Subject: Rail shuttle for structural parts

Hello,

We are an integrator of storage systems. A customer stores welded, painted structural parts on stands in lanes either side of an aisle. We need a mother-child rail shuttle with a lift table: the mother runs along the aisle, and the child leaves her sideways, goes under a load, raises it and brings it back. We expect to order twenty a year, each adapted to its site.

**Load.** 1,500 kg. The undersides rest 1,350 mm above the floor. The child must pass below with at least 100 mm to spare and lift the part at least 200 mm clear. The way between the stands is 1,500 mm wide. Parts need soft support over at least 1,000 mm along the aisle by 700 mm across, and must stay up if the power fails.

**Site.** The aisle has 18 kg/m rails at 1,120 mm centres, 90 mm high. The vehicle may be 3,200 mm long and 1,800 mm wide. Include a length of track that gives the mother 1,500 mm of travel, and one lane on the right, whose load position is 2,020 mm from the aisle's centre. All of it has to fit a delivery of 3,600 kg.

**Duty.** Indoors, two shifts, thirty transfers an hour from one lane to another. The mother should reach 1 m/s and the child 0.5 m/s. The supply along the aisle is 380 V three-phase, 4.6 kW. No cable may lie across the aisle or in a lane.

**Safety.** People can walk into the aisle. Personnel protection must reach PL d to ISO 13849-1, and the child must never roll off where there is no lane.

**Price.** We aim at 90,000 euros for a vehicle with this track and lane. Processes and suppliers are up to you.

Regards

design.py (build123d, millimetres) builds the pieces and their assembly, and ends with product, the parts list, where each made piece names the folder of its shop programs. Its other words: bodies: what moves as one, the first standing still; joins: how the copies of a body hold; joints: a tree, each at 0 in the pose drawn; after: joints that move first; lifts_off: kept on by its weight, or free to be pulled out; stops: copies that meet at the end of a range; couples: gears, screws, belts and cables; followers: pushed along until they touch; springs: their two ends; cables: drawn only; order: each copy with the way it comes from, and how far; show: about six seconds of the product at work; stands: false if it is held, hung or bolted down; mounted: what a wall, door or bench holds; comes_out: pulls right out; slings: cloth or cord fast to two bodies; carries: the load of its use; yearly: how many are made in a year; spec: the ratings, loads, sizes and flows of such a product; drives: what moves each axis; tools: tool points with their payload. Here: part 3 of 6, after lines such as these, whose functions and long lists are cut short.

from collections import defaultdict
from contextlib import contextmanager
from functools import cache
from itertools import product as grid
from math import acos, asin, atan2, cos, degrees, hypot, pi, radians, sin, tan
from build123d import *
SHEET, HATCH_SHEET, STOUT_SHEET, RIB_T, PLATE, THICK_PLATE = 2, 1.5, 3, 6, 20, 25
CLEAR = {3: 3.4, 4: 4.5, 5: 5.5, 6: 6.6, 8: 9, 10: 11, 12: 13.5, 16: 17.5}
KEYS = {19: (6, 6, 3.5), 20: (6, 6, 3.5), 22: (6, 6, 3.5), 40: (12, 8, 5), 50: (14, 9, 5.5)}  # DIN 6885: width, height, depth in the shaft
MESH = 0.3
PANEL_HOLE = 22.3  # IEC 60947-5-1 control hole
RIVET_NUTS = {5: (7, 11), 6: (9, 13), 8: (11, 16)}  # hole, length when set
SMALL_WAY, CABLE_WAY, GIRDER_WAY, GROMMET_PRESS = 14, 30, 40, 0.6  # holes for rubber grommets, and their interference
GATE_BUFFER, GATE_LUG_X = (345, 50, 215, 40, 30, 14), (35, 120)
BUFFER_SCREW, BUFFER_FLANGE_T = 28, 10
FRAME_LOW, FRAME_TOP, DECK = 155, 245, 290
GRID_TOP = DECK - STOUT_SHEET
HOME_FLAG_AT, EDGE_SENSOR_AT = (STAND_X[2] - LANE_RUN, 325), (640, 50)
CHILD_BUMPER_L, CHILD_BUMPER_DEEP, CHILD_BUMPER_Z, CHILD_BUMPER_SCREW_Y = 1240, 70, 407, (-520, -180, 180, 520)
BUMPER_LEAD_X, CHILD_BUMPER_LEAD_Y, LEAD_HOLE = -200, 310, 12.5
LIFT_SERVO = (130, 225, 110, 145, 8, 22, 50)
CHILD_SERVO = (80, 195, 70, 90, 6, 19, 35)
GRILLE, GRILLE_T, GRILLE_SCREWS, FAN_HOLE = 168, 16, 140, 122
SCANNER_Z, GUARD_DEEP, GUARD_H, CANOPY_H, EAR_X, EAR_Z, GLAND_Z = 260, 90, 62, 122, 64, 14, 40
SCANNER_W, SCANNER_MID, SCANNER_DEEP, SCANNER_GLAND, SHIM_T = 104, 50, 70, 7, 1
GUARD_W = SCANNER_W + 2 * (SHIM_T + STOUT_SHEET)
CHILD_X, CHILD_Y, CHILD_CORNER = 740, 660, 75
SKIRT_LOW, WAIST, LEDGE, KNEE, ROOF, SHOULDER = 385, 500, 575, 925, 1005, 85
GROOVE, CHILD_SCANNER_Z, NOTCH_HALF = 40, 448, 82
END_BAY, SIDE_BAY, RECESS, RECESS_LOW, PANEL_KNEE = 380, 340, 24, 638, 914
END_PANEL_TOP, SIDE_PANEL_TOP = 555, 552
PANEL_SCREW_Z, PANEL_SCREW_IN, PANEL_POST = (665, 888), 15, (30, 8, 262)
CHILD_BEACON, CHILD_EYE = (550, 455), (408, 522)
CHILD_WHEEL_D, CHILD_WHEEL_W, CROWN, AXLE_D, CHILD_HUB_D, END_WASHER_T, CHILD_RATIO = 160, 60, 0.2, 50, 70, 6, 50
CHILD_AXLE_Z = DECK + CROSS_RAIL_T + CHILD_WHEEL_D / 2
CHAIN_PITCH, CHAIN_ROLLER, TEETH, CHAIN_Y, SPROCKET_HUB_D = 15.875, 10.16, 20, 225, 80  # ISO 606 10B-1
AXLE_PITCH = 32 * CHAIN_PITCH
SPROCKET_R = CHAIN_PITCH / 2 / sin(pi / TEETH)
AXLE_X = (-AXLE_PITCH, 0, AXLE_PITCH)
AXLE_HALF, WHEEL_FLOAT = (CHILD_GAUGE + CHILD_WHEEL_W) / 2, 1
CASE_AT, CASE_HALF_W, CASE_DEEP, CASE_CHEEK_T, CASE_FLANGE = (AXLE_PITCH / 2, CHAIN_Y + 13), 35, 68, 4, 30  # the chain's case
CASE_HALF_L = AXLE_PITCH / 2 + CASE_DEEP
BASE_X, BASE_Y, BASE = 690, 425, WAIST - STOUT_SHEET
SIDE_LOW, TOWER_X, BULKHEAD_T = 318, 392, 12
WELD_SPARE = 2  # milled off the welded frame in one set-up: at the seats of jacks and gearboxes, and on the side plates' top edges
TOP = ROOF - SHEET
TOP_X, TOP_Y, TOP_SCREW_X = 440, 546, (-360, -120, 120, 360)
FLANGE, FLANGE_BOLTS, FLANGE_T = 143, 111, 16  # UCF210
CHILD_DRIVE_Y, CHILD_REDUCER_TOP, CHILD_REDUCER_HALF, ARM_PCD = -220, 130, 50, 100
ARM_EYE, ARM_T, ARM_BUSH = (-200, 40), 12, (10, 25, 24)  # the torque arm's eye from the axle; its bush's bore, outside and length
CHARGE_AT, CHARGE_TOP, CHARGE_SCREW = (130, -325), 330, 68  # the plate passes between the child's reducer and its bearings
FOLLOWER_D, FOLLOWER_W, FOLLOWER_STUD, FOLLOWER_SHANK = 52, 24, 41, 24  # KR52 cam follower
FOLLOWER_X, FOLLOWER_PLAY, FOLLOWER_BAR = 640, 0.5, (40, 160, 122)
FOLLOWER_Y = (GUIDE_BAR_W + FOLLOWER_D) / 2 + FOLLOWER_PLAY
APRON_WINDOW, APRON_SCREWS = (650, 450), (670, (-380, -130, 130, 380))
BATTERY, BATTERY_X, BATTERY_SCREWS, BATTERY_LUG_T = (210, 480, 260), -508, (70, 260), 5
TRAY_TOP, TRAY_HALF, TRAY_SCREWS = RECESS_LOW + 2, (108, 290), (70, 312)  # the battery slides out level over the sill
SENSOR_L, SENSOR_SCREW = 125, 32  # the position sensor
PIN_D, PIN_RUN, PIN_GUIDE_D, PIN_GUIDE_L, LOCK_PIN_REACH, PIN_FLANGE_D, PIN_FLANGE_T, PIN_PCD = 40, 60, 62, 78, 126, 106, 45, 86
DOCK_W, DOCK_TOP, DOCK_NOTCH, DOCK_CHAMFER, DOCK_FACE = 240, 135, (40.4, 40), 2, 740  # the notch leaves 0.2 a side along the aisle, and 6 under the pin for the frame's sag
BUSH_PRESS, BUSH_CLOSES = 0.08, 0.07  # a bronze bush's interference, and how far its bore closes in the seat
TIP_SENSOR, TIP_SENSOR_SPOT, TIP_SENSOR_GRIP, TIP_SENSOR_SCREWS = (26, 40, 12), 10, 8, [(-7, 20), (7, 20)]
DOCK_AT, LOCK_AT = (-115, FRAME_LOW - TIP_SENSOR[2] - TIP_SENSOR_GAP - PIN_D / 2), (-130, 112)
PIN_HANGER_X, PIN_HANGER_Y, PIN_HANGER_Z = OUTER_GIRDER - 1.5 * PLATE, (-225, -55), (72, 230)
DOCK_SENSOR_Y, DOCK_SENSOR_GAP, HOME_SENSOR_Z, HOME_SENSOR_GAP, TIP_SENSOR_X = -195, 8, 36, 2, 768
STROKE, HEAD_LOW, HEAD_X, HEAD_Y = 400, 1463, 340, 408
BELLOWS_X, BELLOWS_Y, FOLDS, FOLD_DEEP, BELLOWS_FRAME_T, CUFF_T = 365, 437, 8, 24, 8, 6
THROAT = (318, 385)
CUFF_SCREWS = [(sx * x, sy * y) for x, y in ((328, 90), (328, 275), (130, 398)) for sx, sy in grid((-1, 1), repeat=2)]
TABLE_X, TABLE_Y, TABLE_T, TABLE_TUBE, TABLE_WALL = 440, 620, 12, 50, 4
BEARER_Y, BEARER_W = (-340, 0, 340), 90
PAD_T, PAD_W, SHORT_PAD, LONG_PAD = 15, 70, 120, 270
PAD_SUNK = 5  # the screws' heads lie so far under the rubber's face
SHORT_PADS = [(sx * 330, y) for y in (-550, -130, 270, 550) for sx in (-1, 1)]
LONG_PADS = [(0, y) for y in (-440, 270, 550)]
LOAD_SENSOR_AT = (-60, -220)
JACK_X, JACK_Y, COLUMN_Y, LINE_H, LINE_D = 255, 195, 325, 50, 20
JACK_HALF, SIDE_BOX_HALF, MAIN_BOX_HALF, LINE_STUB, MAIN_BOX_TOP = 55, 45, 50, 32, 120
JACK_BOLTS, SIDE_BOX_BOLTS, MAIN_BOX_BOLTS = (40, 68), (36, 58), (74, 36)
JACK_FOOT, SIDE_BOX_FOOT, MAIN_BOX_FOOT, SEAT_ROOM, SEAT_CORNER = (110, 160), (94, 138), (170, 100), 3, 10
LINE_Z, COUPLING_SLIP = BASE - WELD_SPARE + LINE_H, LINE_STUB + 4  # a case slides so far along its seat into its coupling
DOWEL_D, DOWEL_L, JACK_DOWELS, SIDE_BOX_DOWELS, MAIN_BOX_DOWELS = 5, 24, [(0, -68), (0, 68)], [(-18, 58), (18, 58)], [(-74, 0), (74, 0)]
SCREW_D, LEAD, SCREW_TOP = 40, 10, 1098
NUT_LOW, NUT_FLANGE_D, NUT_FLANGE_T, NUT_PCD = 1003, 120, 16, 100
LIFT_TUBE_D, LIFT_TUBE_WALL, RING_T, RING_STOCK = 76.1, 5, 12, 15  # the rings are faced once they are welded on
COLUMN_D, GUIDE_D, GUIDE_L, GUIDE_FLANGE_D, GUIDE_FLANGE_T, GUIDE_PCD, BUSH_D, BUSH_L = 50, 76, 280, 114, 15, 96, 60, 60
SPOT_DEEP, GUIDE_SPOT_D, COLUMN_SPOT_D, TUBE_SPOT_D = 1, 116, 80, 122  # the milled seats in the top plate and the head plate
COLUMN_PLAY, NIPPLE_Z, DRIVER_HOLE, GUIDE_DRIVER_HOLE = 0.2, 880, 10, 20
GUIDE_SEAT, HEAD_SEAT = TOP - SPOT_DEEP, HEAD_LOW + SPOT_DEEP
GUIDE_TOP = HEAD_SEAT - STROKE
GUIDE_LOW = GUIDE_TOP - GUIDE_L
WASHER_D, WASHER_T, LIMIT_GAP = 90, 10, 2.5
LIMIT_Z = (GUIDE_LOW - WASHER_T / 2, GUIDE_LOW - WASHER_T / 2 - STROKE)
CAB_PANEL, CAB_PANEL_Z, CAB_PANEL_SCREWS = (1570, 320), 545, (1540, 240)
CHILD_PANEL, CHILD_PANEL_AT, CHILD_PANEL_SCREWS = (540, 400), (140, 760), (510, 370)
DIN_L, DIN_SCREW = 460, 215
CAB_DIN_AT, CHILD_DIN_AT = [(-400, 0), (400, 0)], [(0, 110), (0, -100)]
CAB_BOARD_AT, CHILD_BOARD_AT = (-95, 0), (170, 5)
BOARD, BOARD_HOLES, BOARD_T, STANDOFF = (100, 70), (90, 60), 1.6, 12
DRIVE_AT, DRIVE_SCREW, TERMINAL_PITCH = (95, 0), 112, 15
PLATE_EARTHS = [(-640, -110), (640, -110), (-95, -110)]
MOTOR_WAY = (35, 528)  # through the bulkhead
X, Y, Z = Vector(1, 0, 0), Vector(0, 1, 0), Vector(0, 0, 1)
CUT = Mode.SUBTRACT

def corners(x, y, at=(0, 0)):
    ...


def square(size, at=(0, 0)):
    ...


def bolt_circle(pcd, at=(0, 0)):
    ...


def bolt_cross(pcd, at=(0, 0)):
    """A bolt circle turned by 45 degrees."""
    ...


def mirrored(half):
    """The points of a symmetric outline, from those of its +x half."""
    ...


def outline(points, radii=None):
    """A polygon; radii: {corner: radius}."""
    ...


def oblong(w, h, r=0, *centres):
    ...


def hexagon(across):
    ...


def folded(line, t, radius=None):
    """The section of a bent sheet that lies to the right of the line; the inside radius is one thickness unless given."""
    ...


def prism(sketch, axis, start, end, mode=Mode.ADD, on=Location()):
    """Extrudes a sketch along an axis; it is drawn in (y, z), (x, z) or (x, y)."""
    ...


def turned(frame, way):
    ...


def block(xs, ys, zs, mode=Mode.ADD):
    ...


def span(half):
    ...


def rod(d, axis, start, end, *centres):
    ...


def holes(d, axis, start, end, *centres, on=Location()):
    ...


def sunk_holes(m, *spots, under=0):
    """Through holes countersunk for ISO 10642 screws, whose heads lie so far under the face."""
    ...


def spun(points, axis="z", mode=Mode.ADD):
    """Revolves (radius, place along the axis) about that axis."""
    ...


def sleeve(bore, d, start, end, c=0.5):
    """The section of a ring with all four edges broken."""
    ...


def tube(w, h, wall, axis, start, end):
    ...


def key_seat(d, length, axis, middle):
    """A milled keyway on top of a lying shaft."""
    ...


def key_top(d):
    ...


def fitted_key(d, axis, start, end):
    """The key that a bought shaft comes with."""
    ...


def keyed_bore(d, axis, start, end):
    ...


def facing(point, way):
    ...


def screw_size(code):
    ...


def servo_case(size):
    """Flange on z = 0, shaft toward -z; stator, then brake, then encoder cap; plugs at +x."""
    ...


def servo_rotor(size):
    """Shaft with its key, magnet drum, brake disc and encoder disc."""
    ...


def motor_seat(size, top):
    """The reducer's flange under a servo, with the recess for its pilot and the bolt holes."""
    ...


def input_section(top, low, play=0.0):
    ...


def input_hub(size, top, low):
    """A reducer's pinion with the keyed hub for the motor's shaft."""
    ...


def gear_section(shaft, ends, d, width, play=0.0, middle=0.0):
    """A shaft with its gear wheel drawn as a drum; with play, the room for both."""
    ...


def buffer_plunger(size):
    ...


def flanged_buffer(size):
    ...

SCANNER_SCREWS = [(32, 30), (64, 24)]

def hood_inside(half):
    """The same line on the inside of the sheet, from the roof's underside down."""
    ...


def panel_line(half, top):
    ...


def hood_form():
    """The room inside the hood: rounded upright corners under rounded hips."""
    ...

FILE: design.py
@cache
def make_roof():
    beacons = [(s * CHILD_BEACON[0], -s * CHILD_BEACON[1]) for s in (-1, 1)]
    with BuildPart() as part:
        extrude(hood_form().faces().sort_by(Axis.Z)[-1], SHEET, dir=Z)
        for s in (-1, 1):
            block((s * END_PANEL_TOP, s * CHILD_X), span(END_BAY), (TOP, ROOF), CUT)
            block(span(SIDE_BAY), (s * SIDE_PANEL_TOP, s * CHILD_Y), (TOP, ROOF), CUT)
        prism(oblong(2 * THROAT[0], 2 * THROAT[1], 10), "z", TOP, ROOF, CUT)
        holes(CLEAR[6], "z", TOP, ROOF, *CUFF_SCREWS)
        holes(CLEAR[16], "z", TOP, ROOF, *corners(*CHILD_EYE))
        holes(PANEL_HOLE, "z", TOP, ROOF, *beacons)
    return part.part


def hood_rib(half, top):
    """Closes one side of a panel's recess; drawn on the +y side."""
    back = half - RECESS - 18
    with BuildPart() as part:
        prism(outline([*hood_inside(half), (back, LEDGE), (back, PANEL_KNEE - 8), (top, TOP - 20), (top, TOP)]), "x", *span(SHEET / 2))
    return part.part


@cache
def make_end_rib():
    return hood_rib(CHILD_X, END_PANEL_TOP)


@cache
def make_side_rib():
    return hood_rib(CHILD_Y, SIDE_PANEL_TOP)


def hood_sill(half, bay):
    with BuildPart() as part:
        prism(folded([(half - RECESS - 16, RECESS_LOW), (half, RECESS_LOW), (half, LEDGE)], SHEET), "x", *span(bay))
    return part.part


@cache
def make_end_sill():
    return hood_sill(CHILD_X, END_BAY)


@cache
def make_side_sill():
    return hood_sill(CHILD_Y, SIDE_BAY)


def hood_panel(half, top, bay):
    with BuildPart() as part:
        prism(folded(panel_line(half, top), SHEET), "x", *span(bay - 2))
        holes(CLEAR[6], "y", half - RECESS - 5, half, *grid(span(bay - PANEL_SCREW_IN), PANEL_SCREW_Z))
    return part.part


@cache
def make_end_panel():
    return hood_panel(CHILD_X, END_PANEL_TOP, END_BAY)


@cache
def make_side_panel():
    return hood_panel(CHILD_Y, SIDE_PANEL_TOP, SIDE_BAY)


@cache
def make_panel_post():
    wide, thick, high = PANEL_POST
    with BuildPart() as part:
        block(span(wide / 2), (-thick, 0), (0, high))
        holes(6, "y", -thick, 0, *[(0, z - RECESS_LOW) for z in PANEL_SCREW_Z])
    return part.part


def band(back, low, high):
    """Half of a strip round the child: the +x end and half of each side."""
    x, y = CHILD_X - back, CHILD_Y - back
    prism(folded([(0, y), (x, y), (x, -y), (0, -y)], STOUT_SHEET, CHILD_CORNER - back - STOUT_SHEET), "z", low, high)


@cache
def make_skirt():
    with BuildPart() as part:
        band(0, SKIRT_LOW, BASE)
        block((CHILD_X - 5, CHILD_X), span(NOTCH_HALF), (CHILD_SCANNER_Z - 4, BASE), CUT)
        holes(CLEAR[6], "x", CHILD_X - 5, CHILD_X, *[(y, CHILD_BUMPER_Z) for y in CHILD_BUMPER_SCREW_Y])
        holes(SMALL_WAY, "x", CHILD_X - 5, CHILD_X, (CHILD_BUMPER_LEAD_Y, CHILD_BUMPER_Z))
    return part.part


@cache
def make_neck():
    """The back of the groove in which the scanners sweep; its tongue carries the scanner."""
    x = CHILD_X - GROOVE
    with BuildPart() as part:
        band(GROOVE, WAIST, LEDGE - STOUT_SHEET)
        block((x - STOUT_SHEET, x), span(NOTCH_HALF - 1), (CHILD_SCANNER_Z - 4, WAIST))
        holes(RIVET_NUTS[6][0], "x", x - 5, x, *[(y, CHILD_SCANNER_Z + EAR_Z) for y in span(EAR_X)])
        holes(SMALL_WAY, "x", x - 5, x, (0, CHILD_SCANNER_Z + GLAND_Z))
    return part.part


WAIST_CABLE_HOLE = (JACK_X, -APRON_WINDOW[1] - 40)


def apron_ring(x, y):
    prism(oblong(2 * CHILD_X, 2 * CHILD_Y, CHILD_CORNER), "z", -STOUT_SHEET, 0)
    prism(oblong(2 * x, 2 * y, 10), "z", -STOUT_SHEET, 0, CUT)


@cache
def make_waist_ring():
    with BuildPart() as part:
        apron_ring(*APRON_WINDOW)
        for s in (-1, 1):
            block((s * (CHILD_X - GROOVE - 4), s * CHILD_X), span(NOTCH_HALF), (-5, 0), CUT)
        holes(CLEAR[8], "z", -5, 0, *grid(span(APRON_SCREWS[0]), APRON_SCREWS[1]))
        holes(CABLE_WAY, "z", -5, 0, WAIST_CABLE_HOLE)
    return part.part


@cache
def make_ledge_ring():
    with BuildPart() as part:
        apron_ring(CHILD_X - GROOVE - 15, CHILD_Y - GROOVE - 15)
    return part.part


# ---------------------------------------------------------------- Bellows, head frame and table

BELLOWS_LOW = ROOF + BELLOWS_FRAME_T


@cache
def make_bellows_frame():
    with BuildPart() as part:
        prism(oblong(2 * BELLOWS_X, 2 * BELLOWS_Y, 4), "z", 0, BELLOWS_FRAME_T)
        prism(oblong(2 * THROAT[0], 2 * THROAT[1], 10), "z", 0, BELLOWS_FRAME_T, CUT)
        holes(CLEAR[6], "z", 0, BELLOWS_FRAME_T, *CUFF_SCREWS)
    return part.part


@cache
def make_bellows():
    """Coated fabric; a cuff inside each end clamps its lip."""
    high = HEAD_LOW - BELLOWS_LOW
    fold = (high - 8) / FOLDS
    rows = [(FOLD_DEEP, 0), *[(back, 4 + (k + f) * fold) for k in range(FOLDS) for back, f in ((FOLD_DEEP, 0.04), (0, 0.3), (0, 0.7), (FOLD_DEEP, 0.96))], (FOLD_DEEP, high)]
    forms = []
    for wall in (0, 2):
        with BuildPart() as form:
            prism(outline(mirrored([(BELLOWS_Y - back - wall, z) for back, z in rows])), "x", *span(BELLOWS_X))
            prism(outline(mirrored([(BELLOWS_X - back - wall, z) for back, z in rows])), "y", *span(BELLOWS_Y), Mode.INTERSECT)
            if wall:
                block(span(BELLOWS_X), span(BELLOWS_Y), (2, high - 2), Mode.INTERSECT)
        forms.append(form.part)
    with BuildPart() as part:
        add(forms[0])
        add(forms[1], mode=CUT)
        prism(oblong(2 * THROAT[0], 2 * THROAT[1], 10), "z", 0, high, CUT)
        holes(CLEAR[6], "z", 0, high, *CUFF_SCREWS)
    return part.part


def cuff(hole):
    with BuildPart() as part:
        prism(oblong(2 * (BELLOWS_X - FOLD_DEEP - 2.5), 2 * (BELLOWS_Y - FOLD_DEEP - 2.5), 3), "z", 0, CUFF_T)
        prism(oblong(2 * THROAT[0], 2 * THROAT[1], 10), "z", 0, CUFF_T, CUT)
        holes(hole, "z", 0, CUFF_T, *CUFF_SCREWS)
    return part.part


@cache
def make_upper_cuff():
    return cuff(6)


@cache
def make_lower_cuff():
    return cuff(CLEAR[6])


JACKS, COLUMNS = corners(JACK_X, JACK_Y), corners(JACK_X, COLUMN_Y)
GUIDE_SCREWS = [p for column in COLUMNS for p in bolt_circle(GUIDE_PCD, column)]


@cache
def make_head_plate():
    with BuildPart() as part:
        prism(oblong(2 * HEAD_X, 2 * HEAD_Y, 5), "z", 0, THICK_PLATE)
        prism(oblong(340, 520, 30), "z", 0, THICK_PLATE, CUT)
        holes(SCREW_D + 10, "z", 0, THICK_PLATE, *JACKS)
        holes(CLEAR[8], "z", 0, THICK_PLATE, *[p for jack in JACKS for p in bolt_cross(NUT_PCD, jack)])
        holes(CLEAR[16], "z", 0, THICK_PLATE, *COLUMNS)
        holes(GUIDE_DRIVER_HOLE, "z", 0, THICK_PLATE, *GUIDE_SCREWS)  # the driver's way to the guides' screws
        holes(COLUMN_SPOT_D, "z", 0, SPOT_DEEP, *COLUMNS)
        holes(TUBE_SPOT_D, "z", 0, SPOT_DEEP, *JACKS)
        holes(CLEAR[6], "z", 0, THICK_PLATE, *CUFF_SCREWS)
    return part.part


TABLE_BOLT_X = TABLE_X - TABLE_TUBE / 2


@cache
def make_bearer():
    """Holes, and notches in its edge, carry the head plate's driver holes on."""
    columns = [(x, COLUMN_Y - BEARER_Y[2]) for x in span(JACK_X)]
    ways = [p for column in columns for p in bolt_circle(GUIDE_PCD, column)]
    with BuildPart() as part:
        block(span(TABLE_X - 5), span(BEARER_W / 2), (0, THICK_PLATE))
        holes(CLEAR[16], "z", 0, THICK_PLATE, *columns)
        holes(GUIDE_DRIVER_HOLE, "z", 0, THICK_PLATE, *[(x, y) for x, y in ways if y > 0])
        holes(GUIDE_DRIVER_HOLE + 8, "z", 0, THICK_PLATE, *[(x, y) for x, y in ways if y < 0])
        holes(CLEAR[8], "z", 0, THICK_PLATE, *corners(TABLE_BOLT_X, 25))
    return part.part


def pad_screws(length):
    return [(x, 0) for x in span(length / 2 - 25)]


@cache
def make_table_plate():
    screws = [(x + dx, y) for pads, length in ((SHORT_PADS, SHORT_PAD), (LONG_PADS, LONG_PAD)) for x, y in pads for dx, _ in pad_screws(length)]
    with BuildPart() as part:
        prism(oblong(2 * TABLE_X, 2 * TABLE_Y, 4), "z", -TABLE_T, 0)
        holes(6, "z", -TABLE_T, 0, *screws)
        holes(18, "z", -TABLE_T, 0, LOAD_SENSOR_AT)
    return part.part


@cache
def make_table_side():
    with BuildPart() as part:
        tube(TABLE_TUBE, TABLE_TUBE, TABLE_WALL, "y", *span(TABLE_Y - STOUT_SHEET))
        holes(RIVET_NUTS[8][0], "z", -TABLE_TUBE, 0, *[(0, y + dy) for y in BEARER_Y for dy in (-25, 25)])
    return part.part


@cache
def make_table_cap():
    with BuildPart() as part:
        prism(oblong(TABLE_TUBE, TABLE_TUBE, 6), "y", *span(STOUT_SHEET / 2))
    return part.part


@cache
def make_table_cross():
    with BuildPart() as part:
        tube(TABLE_TUBE, TABLE_TUBE, TABLE_WALL, "x", *span(TABLE_X - TABLE_TUBE))
    return part.part


def pad(length):
    with BuildPart() as part:
        prism(oblong(length, PAD_W, 5), "z", -PAD_T, 0)
        sunk_holes(6, *pad_screws(length), under=PAD_SUNK)
    return part.part


@cache
def make_short_pad():
    return pad(SHORT_PAD)


@cache
def make_long_pad():
    return pad(LONG_PAD)


# ---------------------------------------------------------------- Child's frame


def side_plate(top):
    points, slot = mirrored([(BASE_X - 60, SIDE_LOW), (BASE_X, SIDE_LOW + 70), (BASE_X, BASE), (TOWER_X, BASE), (TOWER_X, top)]), CHILD_HUB_D + 4
    with BuildPart() as part:
        prism(outline(points), "y", *span(PLATE / 2))
        prism(oblong(420, 340, 40, (0, 740)), "y", *span(PLATE), CUT)
        prism(oblong(slot, 3 * slot, slot / 2 - 1, *[(x, CHILD_AXLE_Z - slot) for x in AXLE_X]), "y", *span(PLATE), CUT)
        holes(14, "y", *span(PLATE), *[p for x in AXLE_X for p in square(FLANGE_BOLTS, (x, CHILD_AXLE_Z))])
        holes(18, "y", *span(PLATE), *[(JACK_X, z) for z in LIMIT_Z])
        holes(10, "z", TOP - PLATE - 32, top, *[(x, 0) for x in TOP_SCREW_X])
    return part.part


@cache
def make_side_plate():
    return side_plate(TOP - PLATE)

SIDE_BOXES = [(0, y) for y in span(JACK_Y)]
TENSIONER_SCREWS = [(AXLE_PITCH / 2 - 130 + x, CHAIN_Y + 30) for x in (-25, 25)]
CONTACT_SCREWS = [(CHARGE_AT[0], CHARGE_AT[1] + y) for y in (-32, 32)]
CASE_SCREWS = [(CASE_AT[0] + x, CASE_AT[1]) for x in span(CASE_HALF_L + CASE_FLANGE / 2)]
BASE_CABLE_HOLES = [(170, -75), (610, CHILD_BUMPER_LEAD_Y), (-610, -CHILD_BUMPER_LEAD_Y - 50), (HOME_FLAG_AT[0], HOME_FLAG_AT[1] + 60)]
SENSOR_SCREWS = [(HOME_FLAG_AT[0] + x, HOME_FLAG_AT[1]) for x in span(SENSOR_SCREW)]
DOWELS = [*MAIN_BOX_DOWELS, *[(x + dx, y + dy) for x, y in JACKS for dx, dy in JACK_DOWELS], *[(x, s * (JACK_Y + y)) for s in (-1, 1) for x, y in SIDE_BOX_DOWELS]]
CASE_SEATS = [(w + dx + 2 * SEAT_ROOM, h + dy + 2 * SEAT_ROOM, sorted({*corners(x + dx / 2, y + dy / 2)})) for (w, h), (x, y), (dx, dy) in (
    (JACK_FOOT, (JACK_X, JACK_Y), (COUPLING_SLIP, 0)), (SIDE_BOX_FOOT, (0, JACK_Y), (0, COUPLING_SLIP)), (MAIN_BOX_FOOT, (0, 0), (0, 0)))]


@cache
def make_base_plate():
    drive, thick = (AXLE_PITCH, CHILD_DRIVE_Y), (-PLATE, 0)
    with BuildPart() as part:
        block(span(BASE_X), span(BASE_Y), thick)
        prism(oblong(96, 96, 6, drive), "z", *thick, CUT)
        for notch in ((160, 36, 10), (20, 180, 6)):
            prism(oblong(*notch, (-BASE_X, 0), (BASE_X, 0)), "z", *thick, CUT)
        for w, h, places in CASE_SEATS:
            prism(oblong(w, h, SEAT_CORNER, *places), "z", -WELD_SPARE, 0, CUT)
        holes(DOWEL_D, "z", *thick, *DOWELS)
        holes(WASHER_D + 8, "z", *thick, *COLUMNS)
        holes(10, "z", *thick, *[p for jack in JACKS for p in corners(*JACK_BOLTS, jack)])
        holes(8, "z", *thick, *corners(*MAIN_BOX_BOLTS), *[p for box in SIDE_BOXES for p in corners(*SIDE_BOX_BOLTS, box)], *bolt_circle(PIN_PCD, LOCK_AT),
              *grid(span(APRON_SCREWS[0]), APRON_SCREWS[1]), *corners(*TRAY_SCREWS, (BATTERY_X, 0)))
        holes(6, "z", *thick, *TENSIONER_SCREWS, *CONTACT_SCREWS, *CASE_SCREWS, *SENSOR_SCREWS)
        holes(PIN_GUIDE_D + 1, "z", *thick, LOCK_AT)
        holes(CABLE_WAY, "z", *thick, *BASE_CABLE_HOLES)
    return part.part


@cache
def make_bulkhead():
    high = TOP - PLATE - WELD_SPARE - BASE  # the top plate lies on the side plates' milled edges alone
    with BuildPart() as part:
        block(span(BULKHEAD_T / 2), span(BASE_Y), (0, high))
        prism(oblong(220, 380, 30, (-265, high / 2)), "x", *span(BULKHEAD_T), CUT)
        holes(6, "x", *span(BULKHEAD_T), *corners(CHILD_PANEL_SCREWS[0] / 2, CHILD_PANEL_SCREWS[1] / 2, (CHILD_PANEL_AT[0], CHILD_PANEL_AT[1] - BASE)))
        holes(CABLE_WAY, "x", *span(BULKHEAD_T), (MOTOR_WAY[0], MOTOR_WAY[1] - BASE))
        prism(oblong(450, 310, 30, (CHILD_PANEL_AT[0], CHILD_PANEL_AT[1] - BASE)), "x", *span(BULKHEAD_T), CUT)
    return part.part


@cache
def make_top_plate():
    thick = (-PLATE, 0)
    with BuildPart() as part:
        prism(oblong(2 * TOP_X, 2 * TOP_Y, 10), "z", *thick)
        prism(oblong(300, 500, 40), "z", *thick, CUT)
        holes(NUT_FLANGE_D + 6, "z", *thick, *JACKS)
        holes(GUIDE_D + 1, "z", *thick, *COLUMNS)
        holes(GUIDE_SPOT_D, "z", -SPOT_DEEP, 0, *COLUMNS)
        holes(10, "z", *thick, *GUIDE_SCREWS)
        holes(6, "z", *thick, *CUFF_SCREWS)
        holes(16, "z", *thick, *corners(*CHILD_EYE))
        sunk_holes(10, *grid(TOP_SCREW_X, span(BASE_Y + PLATE / 2)))
    return part.part


@cache
def make_follower_bar():
    thick, wide, high = FOLLOWER_BAR
    with BuildPart() as part:
        block(span(thick / 2), span(wide / 2), (0, high))
        holes(20, "z", 0, FOLLOWER_STUD + 7, *[(0, y) for y in span(FOLLOWER_Y)])
    return part.part


@cache
def make_gate_lug():
    """Under the base plate, on each side of the middle axle; it carries a buffer."""
    (back, front), low, top = GATE_LUG_X, GATE_BUFFER[0] - BUFFER_SCREW - 10, BASE - PLATE
    points = [(front - 40, low), (front, low), (front, top), (back, top), (back, CHILD_AXLE_Z)]
    with BuildPart() as part:
        prism(outline(points, {points[0]: 10, points[4]: 20}), "y", *span(PLATE / 2))
        holes(8, "x", front - 24, front, *[(0, GATE_BUFFER[0] + z) for z in span(BUFFER_SCREW)])
    return part.part


@cache
def make_gate_buffer():
    return flanged_buffer(GATE_BUFFER)


@cache
def make_gate_buffer_plunger():
    return buffer_plunger(GATE_BUFFER)


# ---------------------------------------------------------------- Child's running gear

WHEEL_KEY, WHEEL_KEY_Y, DRIVE_KEY, SPROCKET_KEY_Y = 63, AXLE_HALF - 45, 36, CHAIN_Y + 12
WHEEL_SCREW_Y, TREAD = -CHILD_WHEEL_W - 8, (CROWN - 2, 2 - CROWN - CHILD_WHEEL_W)


def axle(*keys):
    with BuildPart() as part:
        rod(AXLE_D, "y", *span(AXLE_HALF))
        for y in span(WHEEL_KEY_Y):
            key_seat(AXLE_D, WHEEL_KEY, "y", y)
        for length, y in keys:
            key_seat(AXLE_D, length, "y", y)
        for s in (-1, 1):
            holes(10, "y", s * AXLE_HALF, s * (AXLE_HALF - 29))
    return part.part


@cache
def make_drive_axle():
    return axle((DRIVE_KEY, SPROCKET_KEY_Y), (WHEEL_KEY, CHILD_DRIVE_Y))


@cache
def make_middle_axle():
    return axle((DRIVE_KEY, SPROCKET_KEY_Y))


@cache
def make_idle_axle():
    return axle()


@cache
def make_child_wheel():
    """From its outer face; the hub reaches through the side plate and stops just short of the bearing. The tread is crowned, so the axle's bow doesn't put it on its edge."""
    bore, hub, rim, back = AXLE_D / 2 + 0.01, CHILD_HUB_D / 2, CHILD_WHEEL_D / 2, BASE_Y + WHEEL_FLOAT - AXLE_HALF
    outer, inner = [(rim - CROWN, y) for y in TREAD]
    with BuildPart() as part:
        with BuildSketch():
            with BuildLine():
                Polyline(inner, (rim - 2, -CHILD_WHEEL_W), (hub, -CHILD_WHEEL_W), (hub, back + 1), (hub - 1, back), (bore + 1, back), (bore, back + 1), (bore, -1), (bore + 1, 0), (rim - 2, 0), outer)
                ThreePointArc(outer, (rim, -CHILD_WHEEL_W / 2), inner)
            make_face()
        revolve(axis=Axis.Y)
        prism(oblong(KEYS[AXLE_D][0], key_top(AXLE_D) + 0.3, 0, (0, key_top(AXLE_D) / 2 + 0.15)), "y", back, 0, CUT)
        holes(8, "x", 0, 40, (WHEEL_SCREW_Y, 0))
    return part.part


@cache
def make_end_washer():
    with BuildPart() as part:
        rod(CHILD_HUB_D, "z", 0, END_WASHER_T)
        holes(CLEAR[10], "z", 0, END_WASHER_T)
    return part.part


INSERT_D, INSERT_L, INSERT_SCREW = 63, 55, 47


def insert_ring(play):
    r, balls = INSERT_D / 2 + play, 40 + play
    return [(r, 0), (r, 12 - play), (balls, 12 - play), (balls, 32 + play), (r, 32 + play), (r, INSERT_L)]


@cache
def make_flange_bearing():
    with BuildPart() as part:
        prism(oblong(FLANGE, FLANGE, 16), "z", 0, FLANGE_T)
        spun([(0, FLANGE_T), (58, FLANGE_T), (53, 40), (0, 40)])
        spun([(0, 0), *insert_ring(0.03), (0, INSERT_L)], mode=CUT)
        holes(CHILD_HUB_D + 6, "z", 0, 3)
        holes(16, "z", 0, FLANGE_T, *square(FLANGE_BOLTS))
    return part.part


@cache
def make_bearing_insert():
    with BuildPart() as part:
        spun([(AXLE_D / 2, 0), *insert_ring(0), (AXLE_D / 2, INSERT_L)])
        holes(8, "y", -INSERT_D, 0, (0, INSERT_SCREW))
    return part.part


CHAIN_INNER = 9.65


@cache
def make_sprocket():
    with BuildPart() as part:
        with BuildSketch(Plane.XZ):
            Circle(SPROCKET_R + 5)
            with PolarLocations(SPROCKET_R, TEETH, start_angle=90):
                Circle(CHAIN_ROLLER / 2 + 0.1, mode=CUT)
                Polygon((2, -4.8), (6.5, -8), (6.5, 8), (2, 4.8), align=None, mode=CUT)
        extrude(amount=CHAIN_INNER / 2 - 0.3, both=True)
        rod(SPROCKET_HUB_D, "y", 0, 30)
        keyed_bore(AXLE_D, "y", -5, 30)
        holes(8, "z", AXLE_D / 2, SPROCKET_HUB_D, (0, 19))
    return part.part


@cache
def make_chain():
    """Round the middle axle and the drive axle."""
    turn = [radians(360 / TEETH * k) for k in range(TEETH // 2 + 1)]
    rollers = [(x + s * SPROCKET_R * sin(a), SPROCKET_R * cos(a)) for x, s in ((0, -1), (AXLE_PITCH, 1)) for a in turn]
    rollers += [(k * CHAIN_PITCH, z) for k in range(1, round(AXLE_PITCH / CHAIN_PITCH)) for z in span(SPROCKET_R)]
    with BuildSketch() as plates:
        with Locations((AXLE_PITCH / 2, 0)):
            SlotCenterToCenter(AXLE_PITCH, 2 * SPROCKET_R + 14.7)
            SlotCenterToCenter(AXLE_PITCH, 2 * SPROCKET_R - 14.7, mode=CUT)
    with BuildPart() as part:
        rod(CHAIN_ROLLER, "y", *span(CHAIN_INNER / 2), *rollers)
        for s in (-1, 1):
            prism(plates.sketch, "y", s * CHAIN_INNER / 2, s * (CHAIN_INNER / 2 + 3.4))
    return part.part


@cache
def make_tensioner():
    """A sprung shoe on the chain's upper run; z = 0 is the base plate's underside."""
    reach = BASE - PLATE - CHILD_AXLE_Z - SPROCKET_R - 7.35
    with BuildPart() as part:
        block((-40, 40), (-14, 42), (-5, 0))
        prism(outline(mirrored([(14, -reach), (36, 8 - reach), (36, -5)])), "y", -12, 12)
        holes(CLEAR[6], "z", -5, 0, (-25, 30), (25, 30))
    return part.part


CHILD_FLANGE_Z = BASE - PLATE - CHILD_AXLE_Z
CHILD_GEAR = (CHILD_HUB_D, span(52), 108, 44)


def axle_notches():
    holes(AXLE_D + 6, "y", *span(CASE_HALF_W), *[(x, 0) for x in span(AXLE_PITCH / 2)])


@cache
def make_chain_cheek():
    """Closes the chain's case above the axles."""
    with BuildPart() as part:
        block(span(CASE_HALF_L), span(CASE_CHEEK_T / 2), (1, CHILD_FLANGE_Z))
        axle_notches()
    return part.part


@cache
def make_chain_tray():
    """Closes the chain's case from below and at both ends."""
    x, y, low, relief = CASE_HALF_L, CASE_HALF_W, -CASE_DEEP, 2 * SHEET + 1
    hat = mirrored([(x + CASE_FLANGE, CHILD_FLANGE_Z - SHEET), (x, CHILD_FLANGE_Z - SHEET), (x, low)])
    with BuildPart() as part:
        prism(folded(hat, SHEET), "y", *span(y - relief))
        prism(folded([(y, -1), (y, low), (-y, low), (-y, -1)], SHEET), "x", *span(x - relief))
        axle_notches()
        holes(CLEAR[6], "z", 0, CHILD_FLANGE_Z, *[(sx - CASE_AT[0], 0) for sx, _ in CASE_SCREWS])
    return part.part


@cache
def make_child_reducer():
    """It rides on the axle, clear of the frame; only its torque arm holds it."""
    top = CHILD_FLANGE_Z - 15
    with BuildPart() as part:
        prism(oblong(128, 64 + top, 20, (0, top / 2 - 32)), "y", *span(CHILD_REDUCER_HALF))
        rod(68, "z", top, CHILD_REDUCER_TOP - 20)
        motor_seat(CHILD_SERVO, CHILD_REDUCER_TOP)
        spun(input_section(CHILD_REDUCER_TOP, CHILD_GEAR[2] / 2 + MESH, 0.05), mode=CUT)
        spun(gear_section(*CHILD_GEAR, 0.05), "y", CUT)
        holes(8, "y", CHILD_REDUCER_HALF - 18, CHILD_REDUCER_HALF, *bolt_circle(ARM_PCD))
    return part.part


@cache
def make_torque_arm():
    """From the axle's axis, on the reducer's inner face."""
    (x, z), thick = ARM_EYE, (0, ARM_T)
    with BuildPart() as part:
        prism(outline([(0, -40), (0, 55), (x, z + 18), (x, z - 18)]), "y", *thick)
        rod(ARM_PCD + 24, "y", *thick)
        rod(2 * ARM_BUSH[1], "y", *thick, ARM_EYE)
        holes(CHILD_GEAR[0] + 6, "y", *thick)
        holes(CLEAR[8], "y", *thick, *bolt_circle(ARM_PCD))
        holes(ARM_BUSH[1], "y", *thick, ARM_EYE)
    return part.part


@cache
def make_arm_bush():
    """Rubber between two steel sleeves; it takes up the axle's bow of 0.4 mm and 1.4 mrad."""
    bore, d, length = ARM_BUSH
    with BuildPart() as part:
        rod(d + 0.04, "z", *span(length / 2 - 2))
        rod(bore + 6, "z", *span(length / 2))
        holes(bore + 0.1, "z", *span(length / 2))
    return part.part


@cache
def make_arm_lug():
    """Under the base plate, from the torque arm's eye."""
    with BuildPart() as part:
        block(span(30), (-PLATE, 0), (-22, CHILD_FLANGE_Z - ARM_EYE[1]))
        holes(10, "y", -PLATE, 0)
    return part.part


@cache
def make_child_reducer_input():
    return input_hub(CHILD_SERVO, CHILD_REDUCER_TOP, CHILD_GEAR[2] / 2 + MESH)


@cache
def make_child_reducer_output():
    with BuildPart() as part:
        spun(gear_section(*CHILD_GEAR), "y")
        keyed_bore(AXLE_D, "y", *CHILD_GEAR[1])
    return part.part


@cache
def make_child_servo():
    return servo_case(CHILD_SERVO)


@cache
def make_child_servo_rotor():
    return servo_rotor(CHILD_SERVO)


# ---------------------------------------------------------------- Lift drive, from the height of its shafts


def gear_case(half, top, foot, bolts, m, dowels):
    prism(oblong(2 * half, 2 * half, 10), "z", -LINE_H, top)
    prism(oblong(*foot, 8), "z", -LINE_H, 12 - LINE_H)
    holes(CLEAR[m], "z", -LINE_H, 12 - LINE_H, *bolts)
    holes(DOWEL_D, "z", -LINE_H, 12 - LINE_H, *dowels)  # bought as pilot holes, and reamed with the base plate


def pinion_section(half, gap, play=0.0):
    """A shaft that comes in from the -side and ends in a pinion, gap from the case's middle."""
    return gear_section(LINE_D, (-half - LINE_STUB, -gap + play), 44, 14, play, -gap - 7)[:5] + [(0, -gap + play)]


def pinion(half, gap, axis):
    with BuildPart() as part:
        spun(pinion_section(half, gap), axis)
        fitted_key(LINE_D, axis, -half - LINE_STUB + 2, -half - 4)
    return part.part


def through_shaft(half, d, axis):
    with BuildPart() as part:
        spun(gear_section(LINE_D, span(half + LINE_STUB), d, 24), axis)
        for s in (-1, 1):
            fitted_key(LINE_D, axis, s * (half + 4), s * (half + LINE_STUB - 2))
    return part.part


NUT_UP = NUT_LOW - LINE_Z
SIDE_GEAR_D, MAIN_GEAR_D = 48, 80
SCREW_FOOT = (SCREW_D, (-38, SCREW_TOP - LINE_Z), 64, 40)


@cache
def make_jack():
    with BuildPart() as part:
        gear_case(JACK_HALF, LINE_H, JACK_FOOT, corners(*JACK_BOLTS), 10, JACK_DOWELS)
        spun(gear_section(*SCREW_FOOT, 0.05), mode=CUT)
        spun(pinion_section(JACK_HALF, SCREW_FOOT[2] / 2 + MESH, 0.05), "x", CUT)
    return part.part


@cache
def make_jack_input():
    return pinion(JACK_HALF, SCREW_FOOT[2] / 2 + MESH, "x")


@cache
def make_ball_screw():
    with BuildPart() as part:
        spun(gear_section(*SCREW_FOOT))
    return part.part


@cache
def make_ball_nut():
    """With its safety nut."""
    with BuildPart() as part:
        rod(NUT_FLANGE_D, "z", NUT_UP, NUT_UP + NUT_FLANGE_T)
        rod(63, "z", NUT_UP, NUT_UP + 90)
        holes(SCREW_D + 0.06, "z", NUT_UP, NUT_UP + 90)
        holes(8, "z", NUT_UP, NUT_UP + NUT_FLANGE_T, *bolt_circle(NUT_PCD))
    return part.part


@cache
def make_side_box():
    with BuildPart() as part:
        gear_case(SIDE_BOX_HALF, SIDE_BOX_HALF, SIDE_BOX_FOOT, corners(*SIDE_BOX_BOLTS), 8, SIDE_BOX_DOWELS)
        spun(gear_section(LINE_D, span(SIDE_BOX_HALF), SIDE_GEAR_D, 24, 0.05), "x", CUT)
        spun(pinion_section(SIDE_BOX_HALF, SIDE_GEAR_D / 2 + MESH, 0.05), "y", CUT)
    return part.part


@cache
def make_side_box_input():
    return pinion(SIDE_BOX_HALF, SIDE_GEAR_D / 2 + MESH, "y")


@cache
def make_side_box_output():
    return through_shaft(SIDE_BOX_HALF, SIDE_GEAR_D, "x")


@cache
def make_main_box():
    with BuildPart() as part:
        gear_case(MAIN_BOX_HALF, MAIN_BOX_HALF, MAIN_BOX_FOOT, corners(*MAIN_BOX_BOLTS), 8, MAIN_BOX_DOWELS)
        rod(90, "z", MAIN_BOX_HALF, MAIN_BOX_TOP - 20)
        motor_seat(LIFT_SERVO, MAIN_BOX_TOP)
        spun(gear_section(LINE_D, span(MAIN_BOX_HALF), MAIN_GEAR_D, 24, 0.05), "y", CUT)
        spun(input_section(MAIN_BOX_TOP, MAIN_GEAR_D / 2 + MESH, 0.05), mode=CUT)
    return part.part


@cache
def make_main_box_input():
    return input_hub(LIFT_SERVO, MAIN_BOX_TOP, MAIN_GEAR_D / 2 + MESH)


@cache
def make_main_box_output():
    return through_shaft(MAIN_BOX_HALF, MAIN_GEAR_D, "y")


@cache
def make_lift_servo():
    return servo_case(LIFT_SERVO)


@cache
def make_lift_servo_rotor():
    return servo_rotor(LIFT_SERVO)


def coupling(a, b, axis):
    """Two keyed hubs with a spider between, from one case's face to the other's."""
    a, b, mid, deep = a + 2, b - 2, (a + b) / 2, LINE_STUB - 2
    with BuildPart() as part:
        spun([(0, a), (20, a), (20, mid - 14), (24, mid - 14), (24, mid - 5), (22, mid - 5), (22, mid + 5), (24, mid + 5), (24, mid + 14), (20, mid + 14), (20, b), (0, b)], axis)
        keyed_bore(LINE_D, axis, a, a + deep)
        keyed_bore(LINE_D, axis, b - deep, b)
    return part.part


@cache
def make_short_coupling():
    return coupling(MAIN_BOX_HALF, JACK_Y - SIDE_BOX_HALF, "y")


@cache
def make_long_coupling():
    return coupling(SIDE_BOX_HALF, JACK_X - JACK_HALF, "x")


LIFT_TUBE_L = HEAD_SEAT - NUT_LOW - NUT_FLANGE_T - 2 * RING_T


@cache
def make_lift_tube():
    with BuildPart() as part:
        rod(LIFT_TUBE_D, "z", 0, LIFT_TUBE_L)
        holes(LIFT_TUBE_D - 2 * LIFT_TUBE_WALL, "z", 0, LIFT_TUBE_L)
    return part.part


def tube_ring(head):
    """The head ring's plain holes let the driver down to the foot ring's screws."""
    with BuildPart() as part:
        rod(NUT_FLANGE_D, "z", 0, RING_T)
        holes(63.5, "z", 0, RING_T)
        holes(DRIVER_HOLE if head else CLEAR[8], "z", 0, RING_T, *bolt_circle(NUT_PCD))
        if head:
            holes(8, "z", 0, RING_T, *bolt_cross(NUT_PCD))
    return part.part


@cache
def make_foot_ring():
    return tube_ring(False)


@cache
def make_head_ring():
    return tube_ring(True)


@cache
def make_column_guide():
    """From its flange's underside; its ends are the lift's hard stops."""
    r, seat, low, top = GUIDE_D / 2, BUSH_D / 2, GUIDE_LOW - GUIDE_SEAT, GUIDE_TOP - GUIDE_SEAT
    with BuildPart() as part:
        spun([(seat, low + 0.5), (seat + 0.5, low), (r - 1, low), (r, low + 1), (r, 0), (GUIDE_FLANGE_D / 2, 0), (GUIDE_FLANGE_D / 2, GUIDE_FLANGE_T), (r, GUIDE_FLANGE_T), (r, top - 1), (r - 1, top),
              (seat + 0.5, top), (seat, top - 0.5), (seat, top - BUSH_L), (27, top - BUSH_L), (27, low + BUSH_L), (seat, low + BUSH_L)])
        holes(CLEAR[10], "z", 0, GUIDE_FLANGE_T, *bolt_circle(GUIDE_PCD))
        holes(6, "y", -r, 0, (0, NIPPLE_Z - GUIDE_SEAT))
    return part.part


@cache
def make_column_bush():
    with BuildPart() as part:
        spun(sleeve(COLUMN_D + COLUMN_PLAY + BUSH_CLOSES, BUSH_D + BUSH_PRESS, 0, BUSH_L))  # the chromed shaft keeps its stock size
    return part.part


@cache
def make_column():
    length = HEAD_SEAT - GUIDE_LOW
    with BuildPart() as part:
        rod(COLUMN_D, "z", 0, length)
        holes(16, "z", 0, 38)
        holes(16, "z", length - 38, length)
    return part.part


@cache
def make_stop_washer():
    with BuildPart() as part:
        rod(WASHER_D, "z", -WASHER_T, 0)
        holes(CLEAR[16], "z", -WASHER_T, 0)
    return part.part


SENSOR_NUTS = {12: 17, 18: 24, 30: 36}  # across flats


def barrel_sensor(reach, m=18):
    """With a fine thread, from the lock nut that sets it."""
    with BuildPart() as part:
        rod(m, "z", -reach, 0)
        prism(hexagon(SENSOR_NUTS[m]), "z", 0, 6)
        rod(12, "z", 6, 20)
    return part.part


@cache
def make_limit_switch():
    return barrel_sensor(BASE_Y + PLATE - COLUMN_Y - WASHER_D / 2 - LIMIT_GAP)


@cache
def make_load_sensor():
    return barrel_sensor(TABLE_T - 0.5)


PIN_SENSOR_REACH = BASE - LOCK_PIN_REACH - PIN_RUN - 3 - (GRID_TOP - PLATE)


@cache
def make_pin_sensor():
    """In the lock socket's floor, 3 under the tip of the child's pin."""
    return barrel_sensor(PIN_SENSOR_REACH)


HOME_SENSOR_REACH = (PIN_FLANGE_D - PIN_D) / 2 - HOME_SENSOR_GAP


@cache
def make_home_sensor():
    """In a docking pin's guide; it sees the pin's tail only within 6 of home."""
    return barrel_sensor(HOME_SENSOR_REACH, 12)


@cache
def make_dock_sensor():
    """Beside a docking pin; it sees the dock's socket, and so that a lane is there."""
    return barrel_sensor(DOCK_FACE - DOCK_SENSOR_GAP - PIN_HANGER_X, 30)


@cache
def make_tip_sensor():
    """From its sensing spot, under the side tube; it sees the docking pin once that has passed through the dock's notch."""
    wide, long, high = TIP_SENSOR
    with BuildPart() as part:
        prism(oblong(wide, long, 2, (0, long / 2 - TIP_SENSOR_SPOT)), "z", -high, 0)
        holes(CLEAR[4], "z", -high, 0, *TIP_SENSOR_SCREWS)
        holes(8, "z", -high, -TIP_SENSOR_GRIP, *TIP_SENSOR_SCREWS)
    return part.part


@cache
def make_edge_sensor():
    """Looks up from the deck."""
    return barrel_sensor(STOUT_SHEET + 6)


@cache
def make_position_sensor():
    """Hangs under the base plate, whose underside is z = 0, and reads the flags on the mother and in the lane."""
    with BuildPart() as part:
        block(span(SENSOR_SCREW + 10), span(20), (-6, 0))
        prism(oblong(40, 40, 4), "z", -SENSOR_L, -6)
        holes(CLEAR[6], "z", -6, 0, *[(x, 0) for x in span(SENSOR_SCREW)])
    return part.part


# ---------------------------------------------------------------- Electrics; a plate's face is z = 0, with y up


def electrical_plate(size, screws, rails, boards, drives=(), earths=()):
    with BuildPart() as part:
        prism(oblong(*size, 5), "z", -STOUT_SHEET, 0)
        holes(CLEAR[6], "z", -STOUT_SHEET, 0, *corners(screws[0] / 2, screws[1] / 2))
        holes(RIVET_NUTS[5][0], "z", -STOUT_SHEET, 0, *[(x + dx, y) for x, y in rails for dx in span(DIN_SCREW)], *[(x, y + dy) for x, y in drives for dy in span(DRIVE_SCREW)])
        holes(3, "z", -STOUT_SHEET, 0, *corners(BOARD_HOLES[0] / 2, BOARD_HOLES[1] / 2, boards))
        if earths:
            holes(CLEAR[6], "z", -STOUT_SHEET, 0, *earths)
    return part.part


@cache
def make_cabinet_plate():
    return electrical_plate(CAB_PANEL, CAB_PANEL_SCREWS, CAB_DIN_AT, CAB_BOARD_AT, [DRIVE_AT], PLATE_EARTHS)


@cache
def make_child_plate():
    return electrical_plate(CHILD_PANEL, CHILD_PANEL_SCREWS, CHILD_DIN_AT, CHILD_BOARD_AT)


@cache
def make_mounting_rail():
    """EN 60715, 35 x 7.5."""
    with BuildPart() as part:
        prism(outline(mirrored([(13.5, 0), (13.5, 6.5), (17.5, 6.5), (17.5, 7.5), (12.5, 7.5), (12.5, 1)])), "x", *span(DIN_L / 2))
        holes(CLEAR[5], "z", 0, 1, *[(x, 0) for x in span(DIN_SCREW)])
    return part.part


MODULES = {  # width, height, depth
    "Breaker": (54, 85, 70), "Mains contactor": (45, 85, 90), "Power supply": (60, 125, 115), "Terminal block": (70, 60, 48), "Controller": (110, 100, 75),
    "Safety controller": (45, 100, 115), "Radio": (32, 100, 90), "Remote inputs": (70, 100, 75), "Driver fuses": (54, 90, 70), "Battery contactor": (60, 80, 80),
    "Branch fuses": (54, 85, 70), "Converter": (40, 100, 105), "Child driver": (62, 150, 130), "Lift driver": (62, 150, 130), "Safety relay": (45, 100, 100),
}


FINNED = {"Mother driver": (100, 2 * DRIVE_SCREW - 24, 150), "Charger": (120, 2 * DRIVE_SCREW - 24, 90)}


def terminal_columns(w):
    most = int((min(w, 80) / 2 - 5) / TERMINAL_PITCH)
    return [k * TERMINAL_PITCH for k in range(-most, most + 1)]


@cache
def make_module(name):
    """A unit that clips on the mounting rail, with a row of terminals at top and bottom."""
    w, h, d = MODULES[name]
    with BuildPart() as part:
        prism(outline(mirrored([(h / 2, 3), (h / 2, 0.7 * d), (h / 2 - 14, 0.7 * d), (h / 2 - 14, d)])), "x", *span(w / 2))
        prism(outline(mirrored([(14, 3), (14, 6.5), (17.5, 6.5), (17.5, 7.5)])), "x", *span(w), CUT)
        holes(5, "z", 0.7 * d - 4, d, *grid(terminal_columns(w), span(h / 2 - 7)))
    return part.part


def finned_unit(w, h, d):
    with BuildPart() as part:
        block(span(w / 2), span(DRIVE_SCREW + 10), (0, 3))
        block(span(w / 2), span(h / 2), (3, d))
        prism(oblong(12, 5, 0, *[(w / 2 - 6, z) for z in range(16, d - 30, 11)]), "y", *span(DRIVE_SCREW), CUT)
        holes(CLEAR[5], "z", 0, 3, *[(0, y) for y in span(DRIVE_SCREW)])
        holes(5, "z", d - 4, d, *grid(terminal_columns(w), span(h / 2 - 7)))
    return part.part


@cache
def make_mother_driver():
    return finned_unit(*FINNED["Mother driver"])


@cache
def make_charger():
    return finned_unit(*FINNED["Charger"])


@cache
def make_relay_board():
    with BuildPart() as part:
        block(span(BOARD[0] / 2), span(BOARD[1] / 2), (0, BOARD_T))
        holes(3.2, "z", 0, BOARD_T, *corners(BOARD_HOLES[0] / 2, BOARD_HOLES[1] / 2))
    return part.part


@cache
def make_standoff():
    with BuildPart() as part:
        prism(hexagon(5.5), "z", 0, STANDOFF)
        rod(3, "z", -5, 0)
        holes(3, "z", STANDOFF - 7, STANDOFF)
    return part.part


def earth_stud(foot):
    with BuildPart() as part:
        rod(6, "z", -foot, 20)
        prism(hexagon(10), "z", 0, 16)
        prism(oblong(30, 8, 3), "z", 7, 13)
    return part.part


@cache
def make_earth_stud():
    return earth_stud(10)


@cache
def make_welded_earth_stud():
    return earth_stud(0)


BATTERY_POSTS, POST_D, POST_H = {"plus": (60, -140), "minus": (60, -190)}, 24, 16
FUSE, FUSE_AT, FUSE_SCREW, FUSE_FOOT_T = (40, 90, 55), (BATTERY_POSTS["plus"][0], -50), 28, 4
FUSE_SCREWS = [(FUSE_AT[0] + x, FUSE_AT[1]) for x in span(FUSE_SCREW)]


@cache
def make_battery():
    """In its steel case, with a bolting lug at each end and two handles on the outer side."""
    side, top = -BATTERY[0] / 2, BATTERY[2]
    with BuildPart() as part:
        prism(oblong(*BATTERY[:2], 8), "z", 0, top)
        prism(oblong(BATTERY[0] - 30, 2 * BATTERY_SCREWS[1] + 30, 6), "z", 0, BATTERY_LUG_T)
        holes(CLEAR[8], "z", 0, BATTERY_LUG_T, *corners(*BATTERY_SCREWS))
        rod(POST_D, "z", top, top + POST_H, *BATTERY_POSTS.values())
        holes(5, "z", top - 12, top, *FUSE_SCREWS)
        for y in span(120):
            prism(folded([(side, y - 60), (side - 40, y - 60), (side - 40, y + 60), (side, y + 60)], 10), "z", top / 2 - 5, top / 2 + 5)
    return part.part


@cache
def make_battery_fuse():
    """A fuse switch on the battery's lid, next to the plus post; it has a terminal at each end."""
    wide, long, high = FUSE
    with BuildPart() as part:
        prism(outline(mirrored([(long / 2, 0), (long / 2, 0.6 * high), (long / 2 - 14, 0.6 * high), (long / 2 - 14, high)])), "x", *span(wide / 2))
        prism(oblong(2 * FUSE_SCREW + 16, 24, 4), "z", 0, FUSE_FOOT_T)
        holes(CLEAR[5], "z", 0, FUSE_FOOT_T, *[(x, 0) for x in span(FUSE_SCREW)])
    return part.part


@cache
def make_battery_tray():
    (x, y), high, foot = TRAY_HALF, TRAY_TOP - BASE, TRAY_SCREWS[1] + 14
    with BuildPart() as part:
        prism(folded([(-foot, STOUT_SHEET), (-y, STOUT_SHEET), (-y, high), (y, high), (y, STOUT_SHEET), (foot, STOUT_SHEET)], STOUT_SHEET), "x", *span(x))
        holes(CLEAR[8], "z", 0, STOUT_SHEET, *corners(*TRAY_SCREWS))
        holes(RIVET_NUTS[8][0], "z", high - STOUT_SHEET, high, *corners(*BATTERY_SCREWS))
    return part.part


@cache
def make_charging_plate():
    high = CHARGE_TOP - DECK
    with BuildPart() as part:
        block(span(CHARGE_SCREW + 12), (-35, 35), (0, 5))
        prism(outline(mirrored([(58, 5), (58, high - 14), (30, high - 2)])), "y", -35, 35)
        prism(oblong(56, 20, 0, (0, -17), (0, 17)), "z", high - 2, high)
        holes(CLEAR[5], "z", 0, 5, *[(x, 0) for x in span(CHARGE_SCREW)])
    return part.part


@cache
def make_charging_shoe():
    """Two sprung contacts; z = 0 is the base plate's underside."""
    reach = BASE - PLATE - CHARGE_TOP
    with BuildPart() as part:
        block((-25, 25), (-42, 42), (-6, 0))
        block((-22, 22), (-24, 24), (30 - reach, -6))
        rod(12, "z", -reach, 30 - reach, (0, -17), (0, 17))
        holes(CLEAR[6], "z", -6, 0, *[(0, y - CHARGE_AT[1]) for _, y in CONTACT_SCREWS])
    return part.part


# ---------------------------------------------------------------- Putting it together: each copy's place, body and step

PLACES, BODIES, JOINS, ORDER = defaultdict(list), defaultdict(list), [], []
JOINTS, STOPS, COUPLES, SPRINGS, FOLLOWERS = [], [], [], [], []
BENCHES = [ORDER]
HERE = Location()
HALF_TURN = Rot(0, 0, 180)
SCREW_NAMES = {"ISO4762": "Cap screw", "ISO7380": "Button screw", "ISO10642": "Countersunk screw", "ISO4017": "Hex bolt", "ISO4026": "Set screw"}
SCREWS = {}


def xyz(v):
    return [round(c, 4) for c in v]


def point(frame, *p):
    return xyz((frame * Pos(*p)).position)


def upright(at, way):
    """A frame on a wall that faces the given way, with y up."""
    return Plane(tuple(at), x_dir=Z.cross(way), z_dir=way).location


def step(copies, spot, way, travel):
    if isinstance(way, list):
        BENCHES[-1].append({"put": copies, "path": [xyz(turned(spot, move)) for move in way]})
    else:
        BENCHES[-1].append({"put": copies} | ({"from": xyz(turned(spot, way)), "travel": travel} if way is not None else {}))


def copy(name, body, spot):
    PLACES[name].append(spot)
    BODIES[body].append(f"{name}-{len(PLACES[name])}")
    return BODIES[body][-1]


def fit(name, body, spot=HERE, way=Z, travel=100):
    """One piece; it comes from the given way of its own frame."""
    return unit(spot, way, travel, (name, body))[0]


def unit(spot, way, travel, *parts):
    """The parts of a bought unit, which go in together."""
    copies = [copy(name, body, spot * own[0] if own else spot) for name, body, *own in parts]
    step(copies, spot, way if BENCHES[-1] else None, travel)
    return copies


def screws(code, body, frame, way, points, then=()):
    """Every screw goes in with medium thread locker. then: the further moves that take them out of a narrow place."""
    standard, m, length = screw_size(code)
    name = f"{SCREW_NAMES[standard]} M{m}x{length}"
    SCREWS[name] = code
    copies = [copy(name, body, frame * facing(p, way)) for p in points]
    step(copies, frame, [way * (length + 2), *then] if then else way, length + 2)
    return copies


def rivet_nuts(m, body, wall, frame, way, points):
    copies = [copy(f"Rivet nut M{m}", body, frame * facing(p, way)) for p in points]
    step(copies, frame, way, 20)
    join("crimp", wall, *copies)


def fit_grommet(d, thick, body, wall, frame, at, way):
    name = f"Grommet {d}" if thick < PLATE else f"Cable bush {d}"
    join("press", wall, fit(name, body, frame * facing(at, way), Z, thick + 5))


def fit_clip(d, body, wall, spot):
    join("glue", wall, fit(f"Cable clip {d}", body, spot, Z, 10))

def level(z, points):
    return [(x, y, z) for x, y in points]


@contextmanager
def bench(name, way, travel, frame=HERE):
    """What is built aside and then goes in as one."""
    BENCHES.append([])
    yield
    steps = BENCHES.pop()
    first = not BENCHES[-1]
    BENCHES[-1].append({"group": name, "steps": steps})
    step([f"@{name}"], frame, None if first else way, travel)


def join(how, a, *others):
    JOINS.extend([a, b, how] for b in others)


def hinge(name, on, frame, axis, **more):
    JOINTS.append({"name": name, "type": "hinge", "on": on, "moves": name, "at": point(frame, 0, 0, 0), "axis": xyz(turned(frame, axis))} | more)


def rolls(wheel, drive, way, d, tyre, rail):
    """The wheel goes along with its car, on a rail that lies still."""
    axis = Vector(next(joint["axis"] for joint in JOINTS if joint["name"] == wheel))
    COUPLES.append({"follows": wheel, "drive": drive, "ratio": round(Z.cross(way).dot(axis) * degrees(2 / d), 4), "between": [tyre, rail], "friction": True})


def geared(follows, drive, ratio, a, b):
    COUPLES.append({"follows": follows, "drive": drive, "ratio": ratio, "between": [a, b], "unit": True})


def stop(joint, at, a, b):
    STOPS.append({"joint": joint, "at": at, "between": [a, b]})


def fit_servo(name, size, body, rotor, spot, plugs):
    unit(spot, Z, 70, (name, body, Rot(0, 0, plugs)), (f"{name} rotor", rotor))
    screws(f"ISO4762 M{size[4]}x25", body, spot, Z, level(12, bolt_circle(size[3])))
    hinge(rotor, body, spot, Z)


def fit_control(name, body, spot, sheet, under=None):
    """A 22 mm control, with its legend holder or guard."""
    if under:
        fit(under, body, spot, Z, 20)
    fit(name, body, spot * Pos(0, 0, 2 if under else 0), Z, 70)
    fit("Contact block", body, spot * Pos(0, 0, -sheet), -Z, 25)


def fit_beacon(body, spot):
    unit(spot, Z, 30, ("Beacon base", body), ("Beacon lens", body))
    fit("Ring nut", body, spot * Pos(0, 0, -SHEET - 6), -Z, 20)


def fit_grille(body, spot, fan):
    fit("Grille", body, spot, Z, 20)
    if fan:
        fit("Fan", body, spot * Pos(0, 0, -SHEET), -Z, 20)
    screws("ISO7380 M4x12" if fan else "ISO7380 M4x10", body, spot, -Z, level(-SHEET - 2 * fan, square(GRILLE_SCREWS)))


def fit_scanner(body, spot):
    with bench(f"scanner {len(PLACES['Scanner']) + 1}", Y, 150, spot):
        join("weld", fit("Scanner canopy", body, spot), fit("Scanner guard", body, spot, Y, 120))
        fit("Scanner", body, spot, -Z, 130)
        for s in (-1, 1):
            fit("Scanner shim", body, spot * Pos(s * (SCANNER_W + SHIM_T) / 2, 0, 0), -Z, 60)
            screws("ISO7380 M5x12", body, spot, X * s, [(s * GUARD_W / 2, y, z) for y, z in SCANNER_SCREWS])
    screws("ISO7380 M6x16", body, spot, Y, [(x, STOUT_SHEET, EAR_Z) for x in span(EAR_X)])
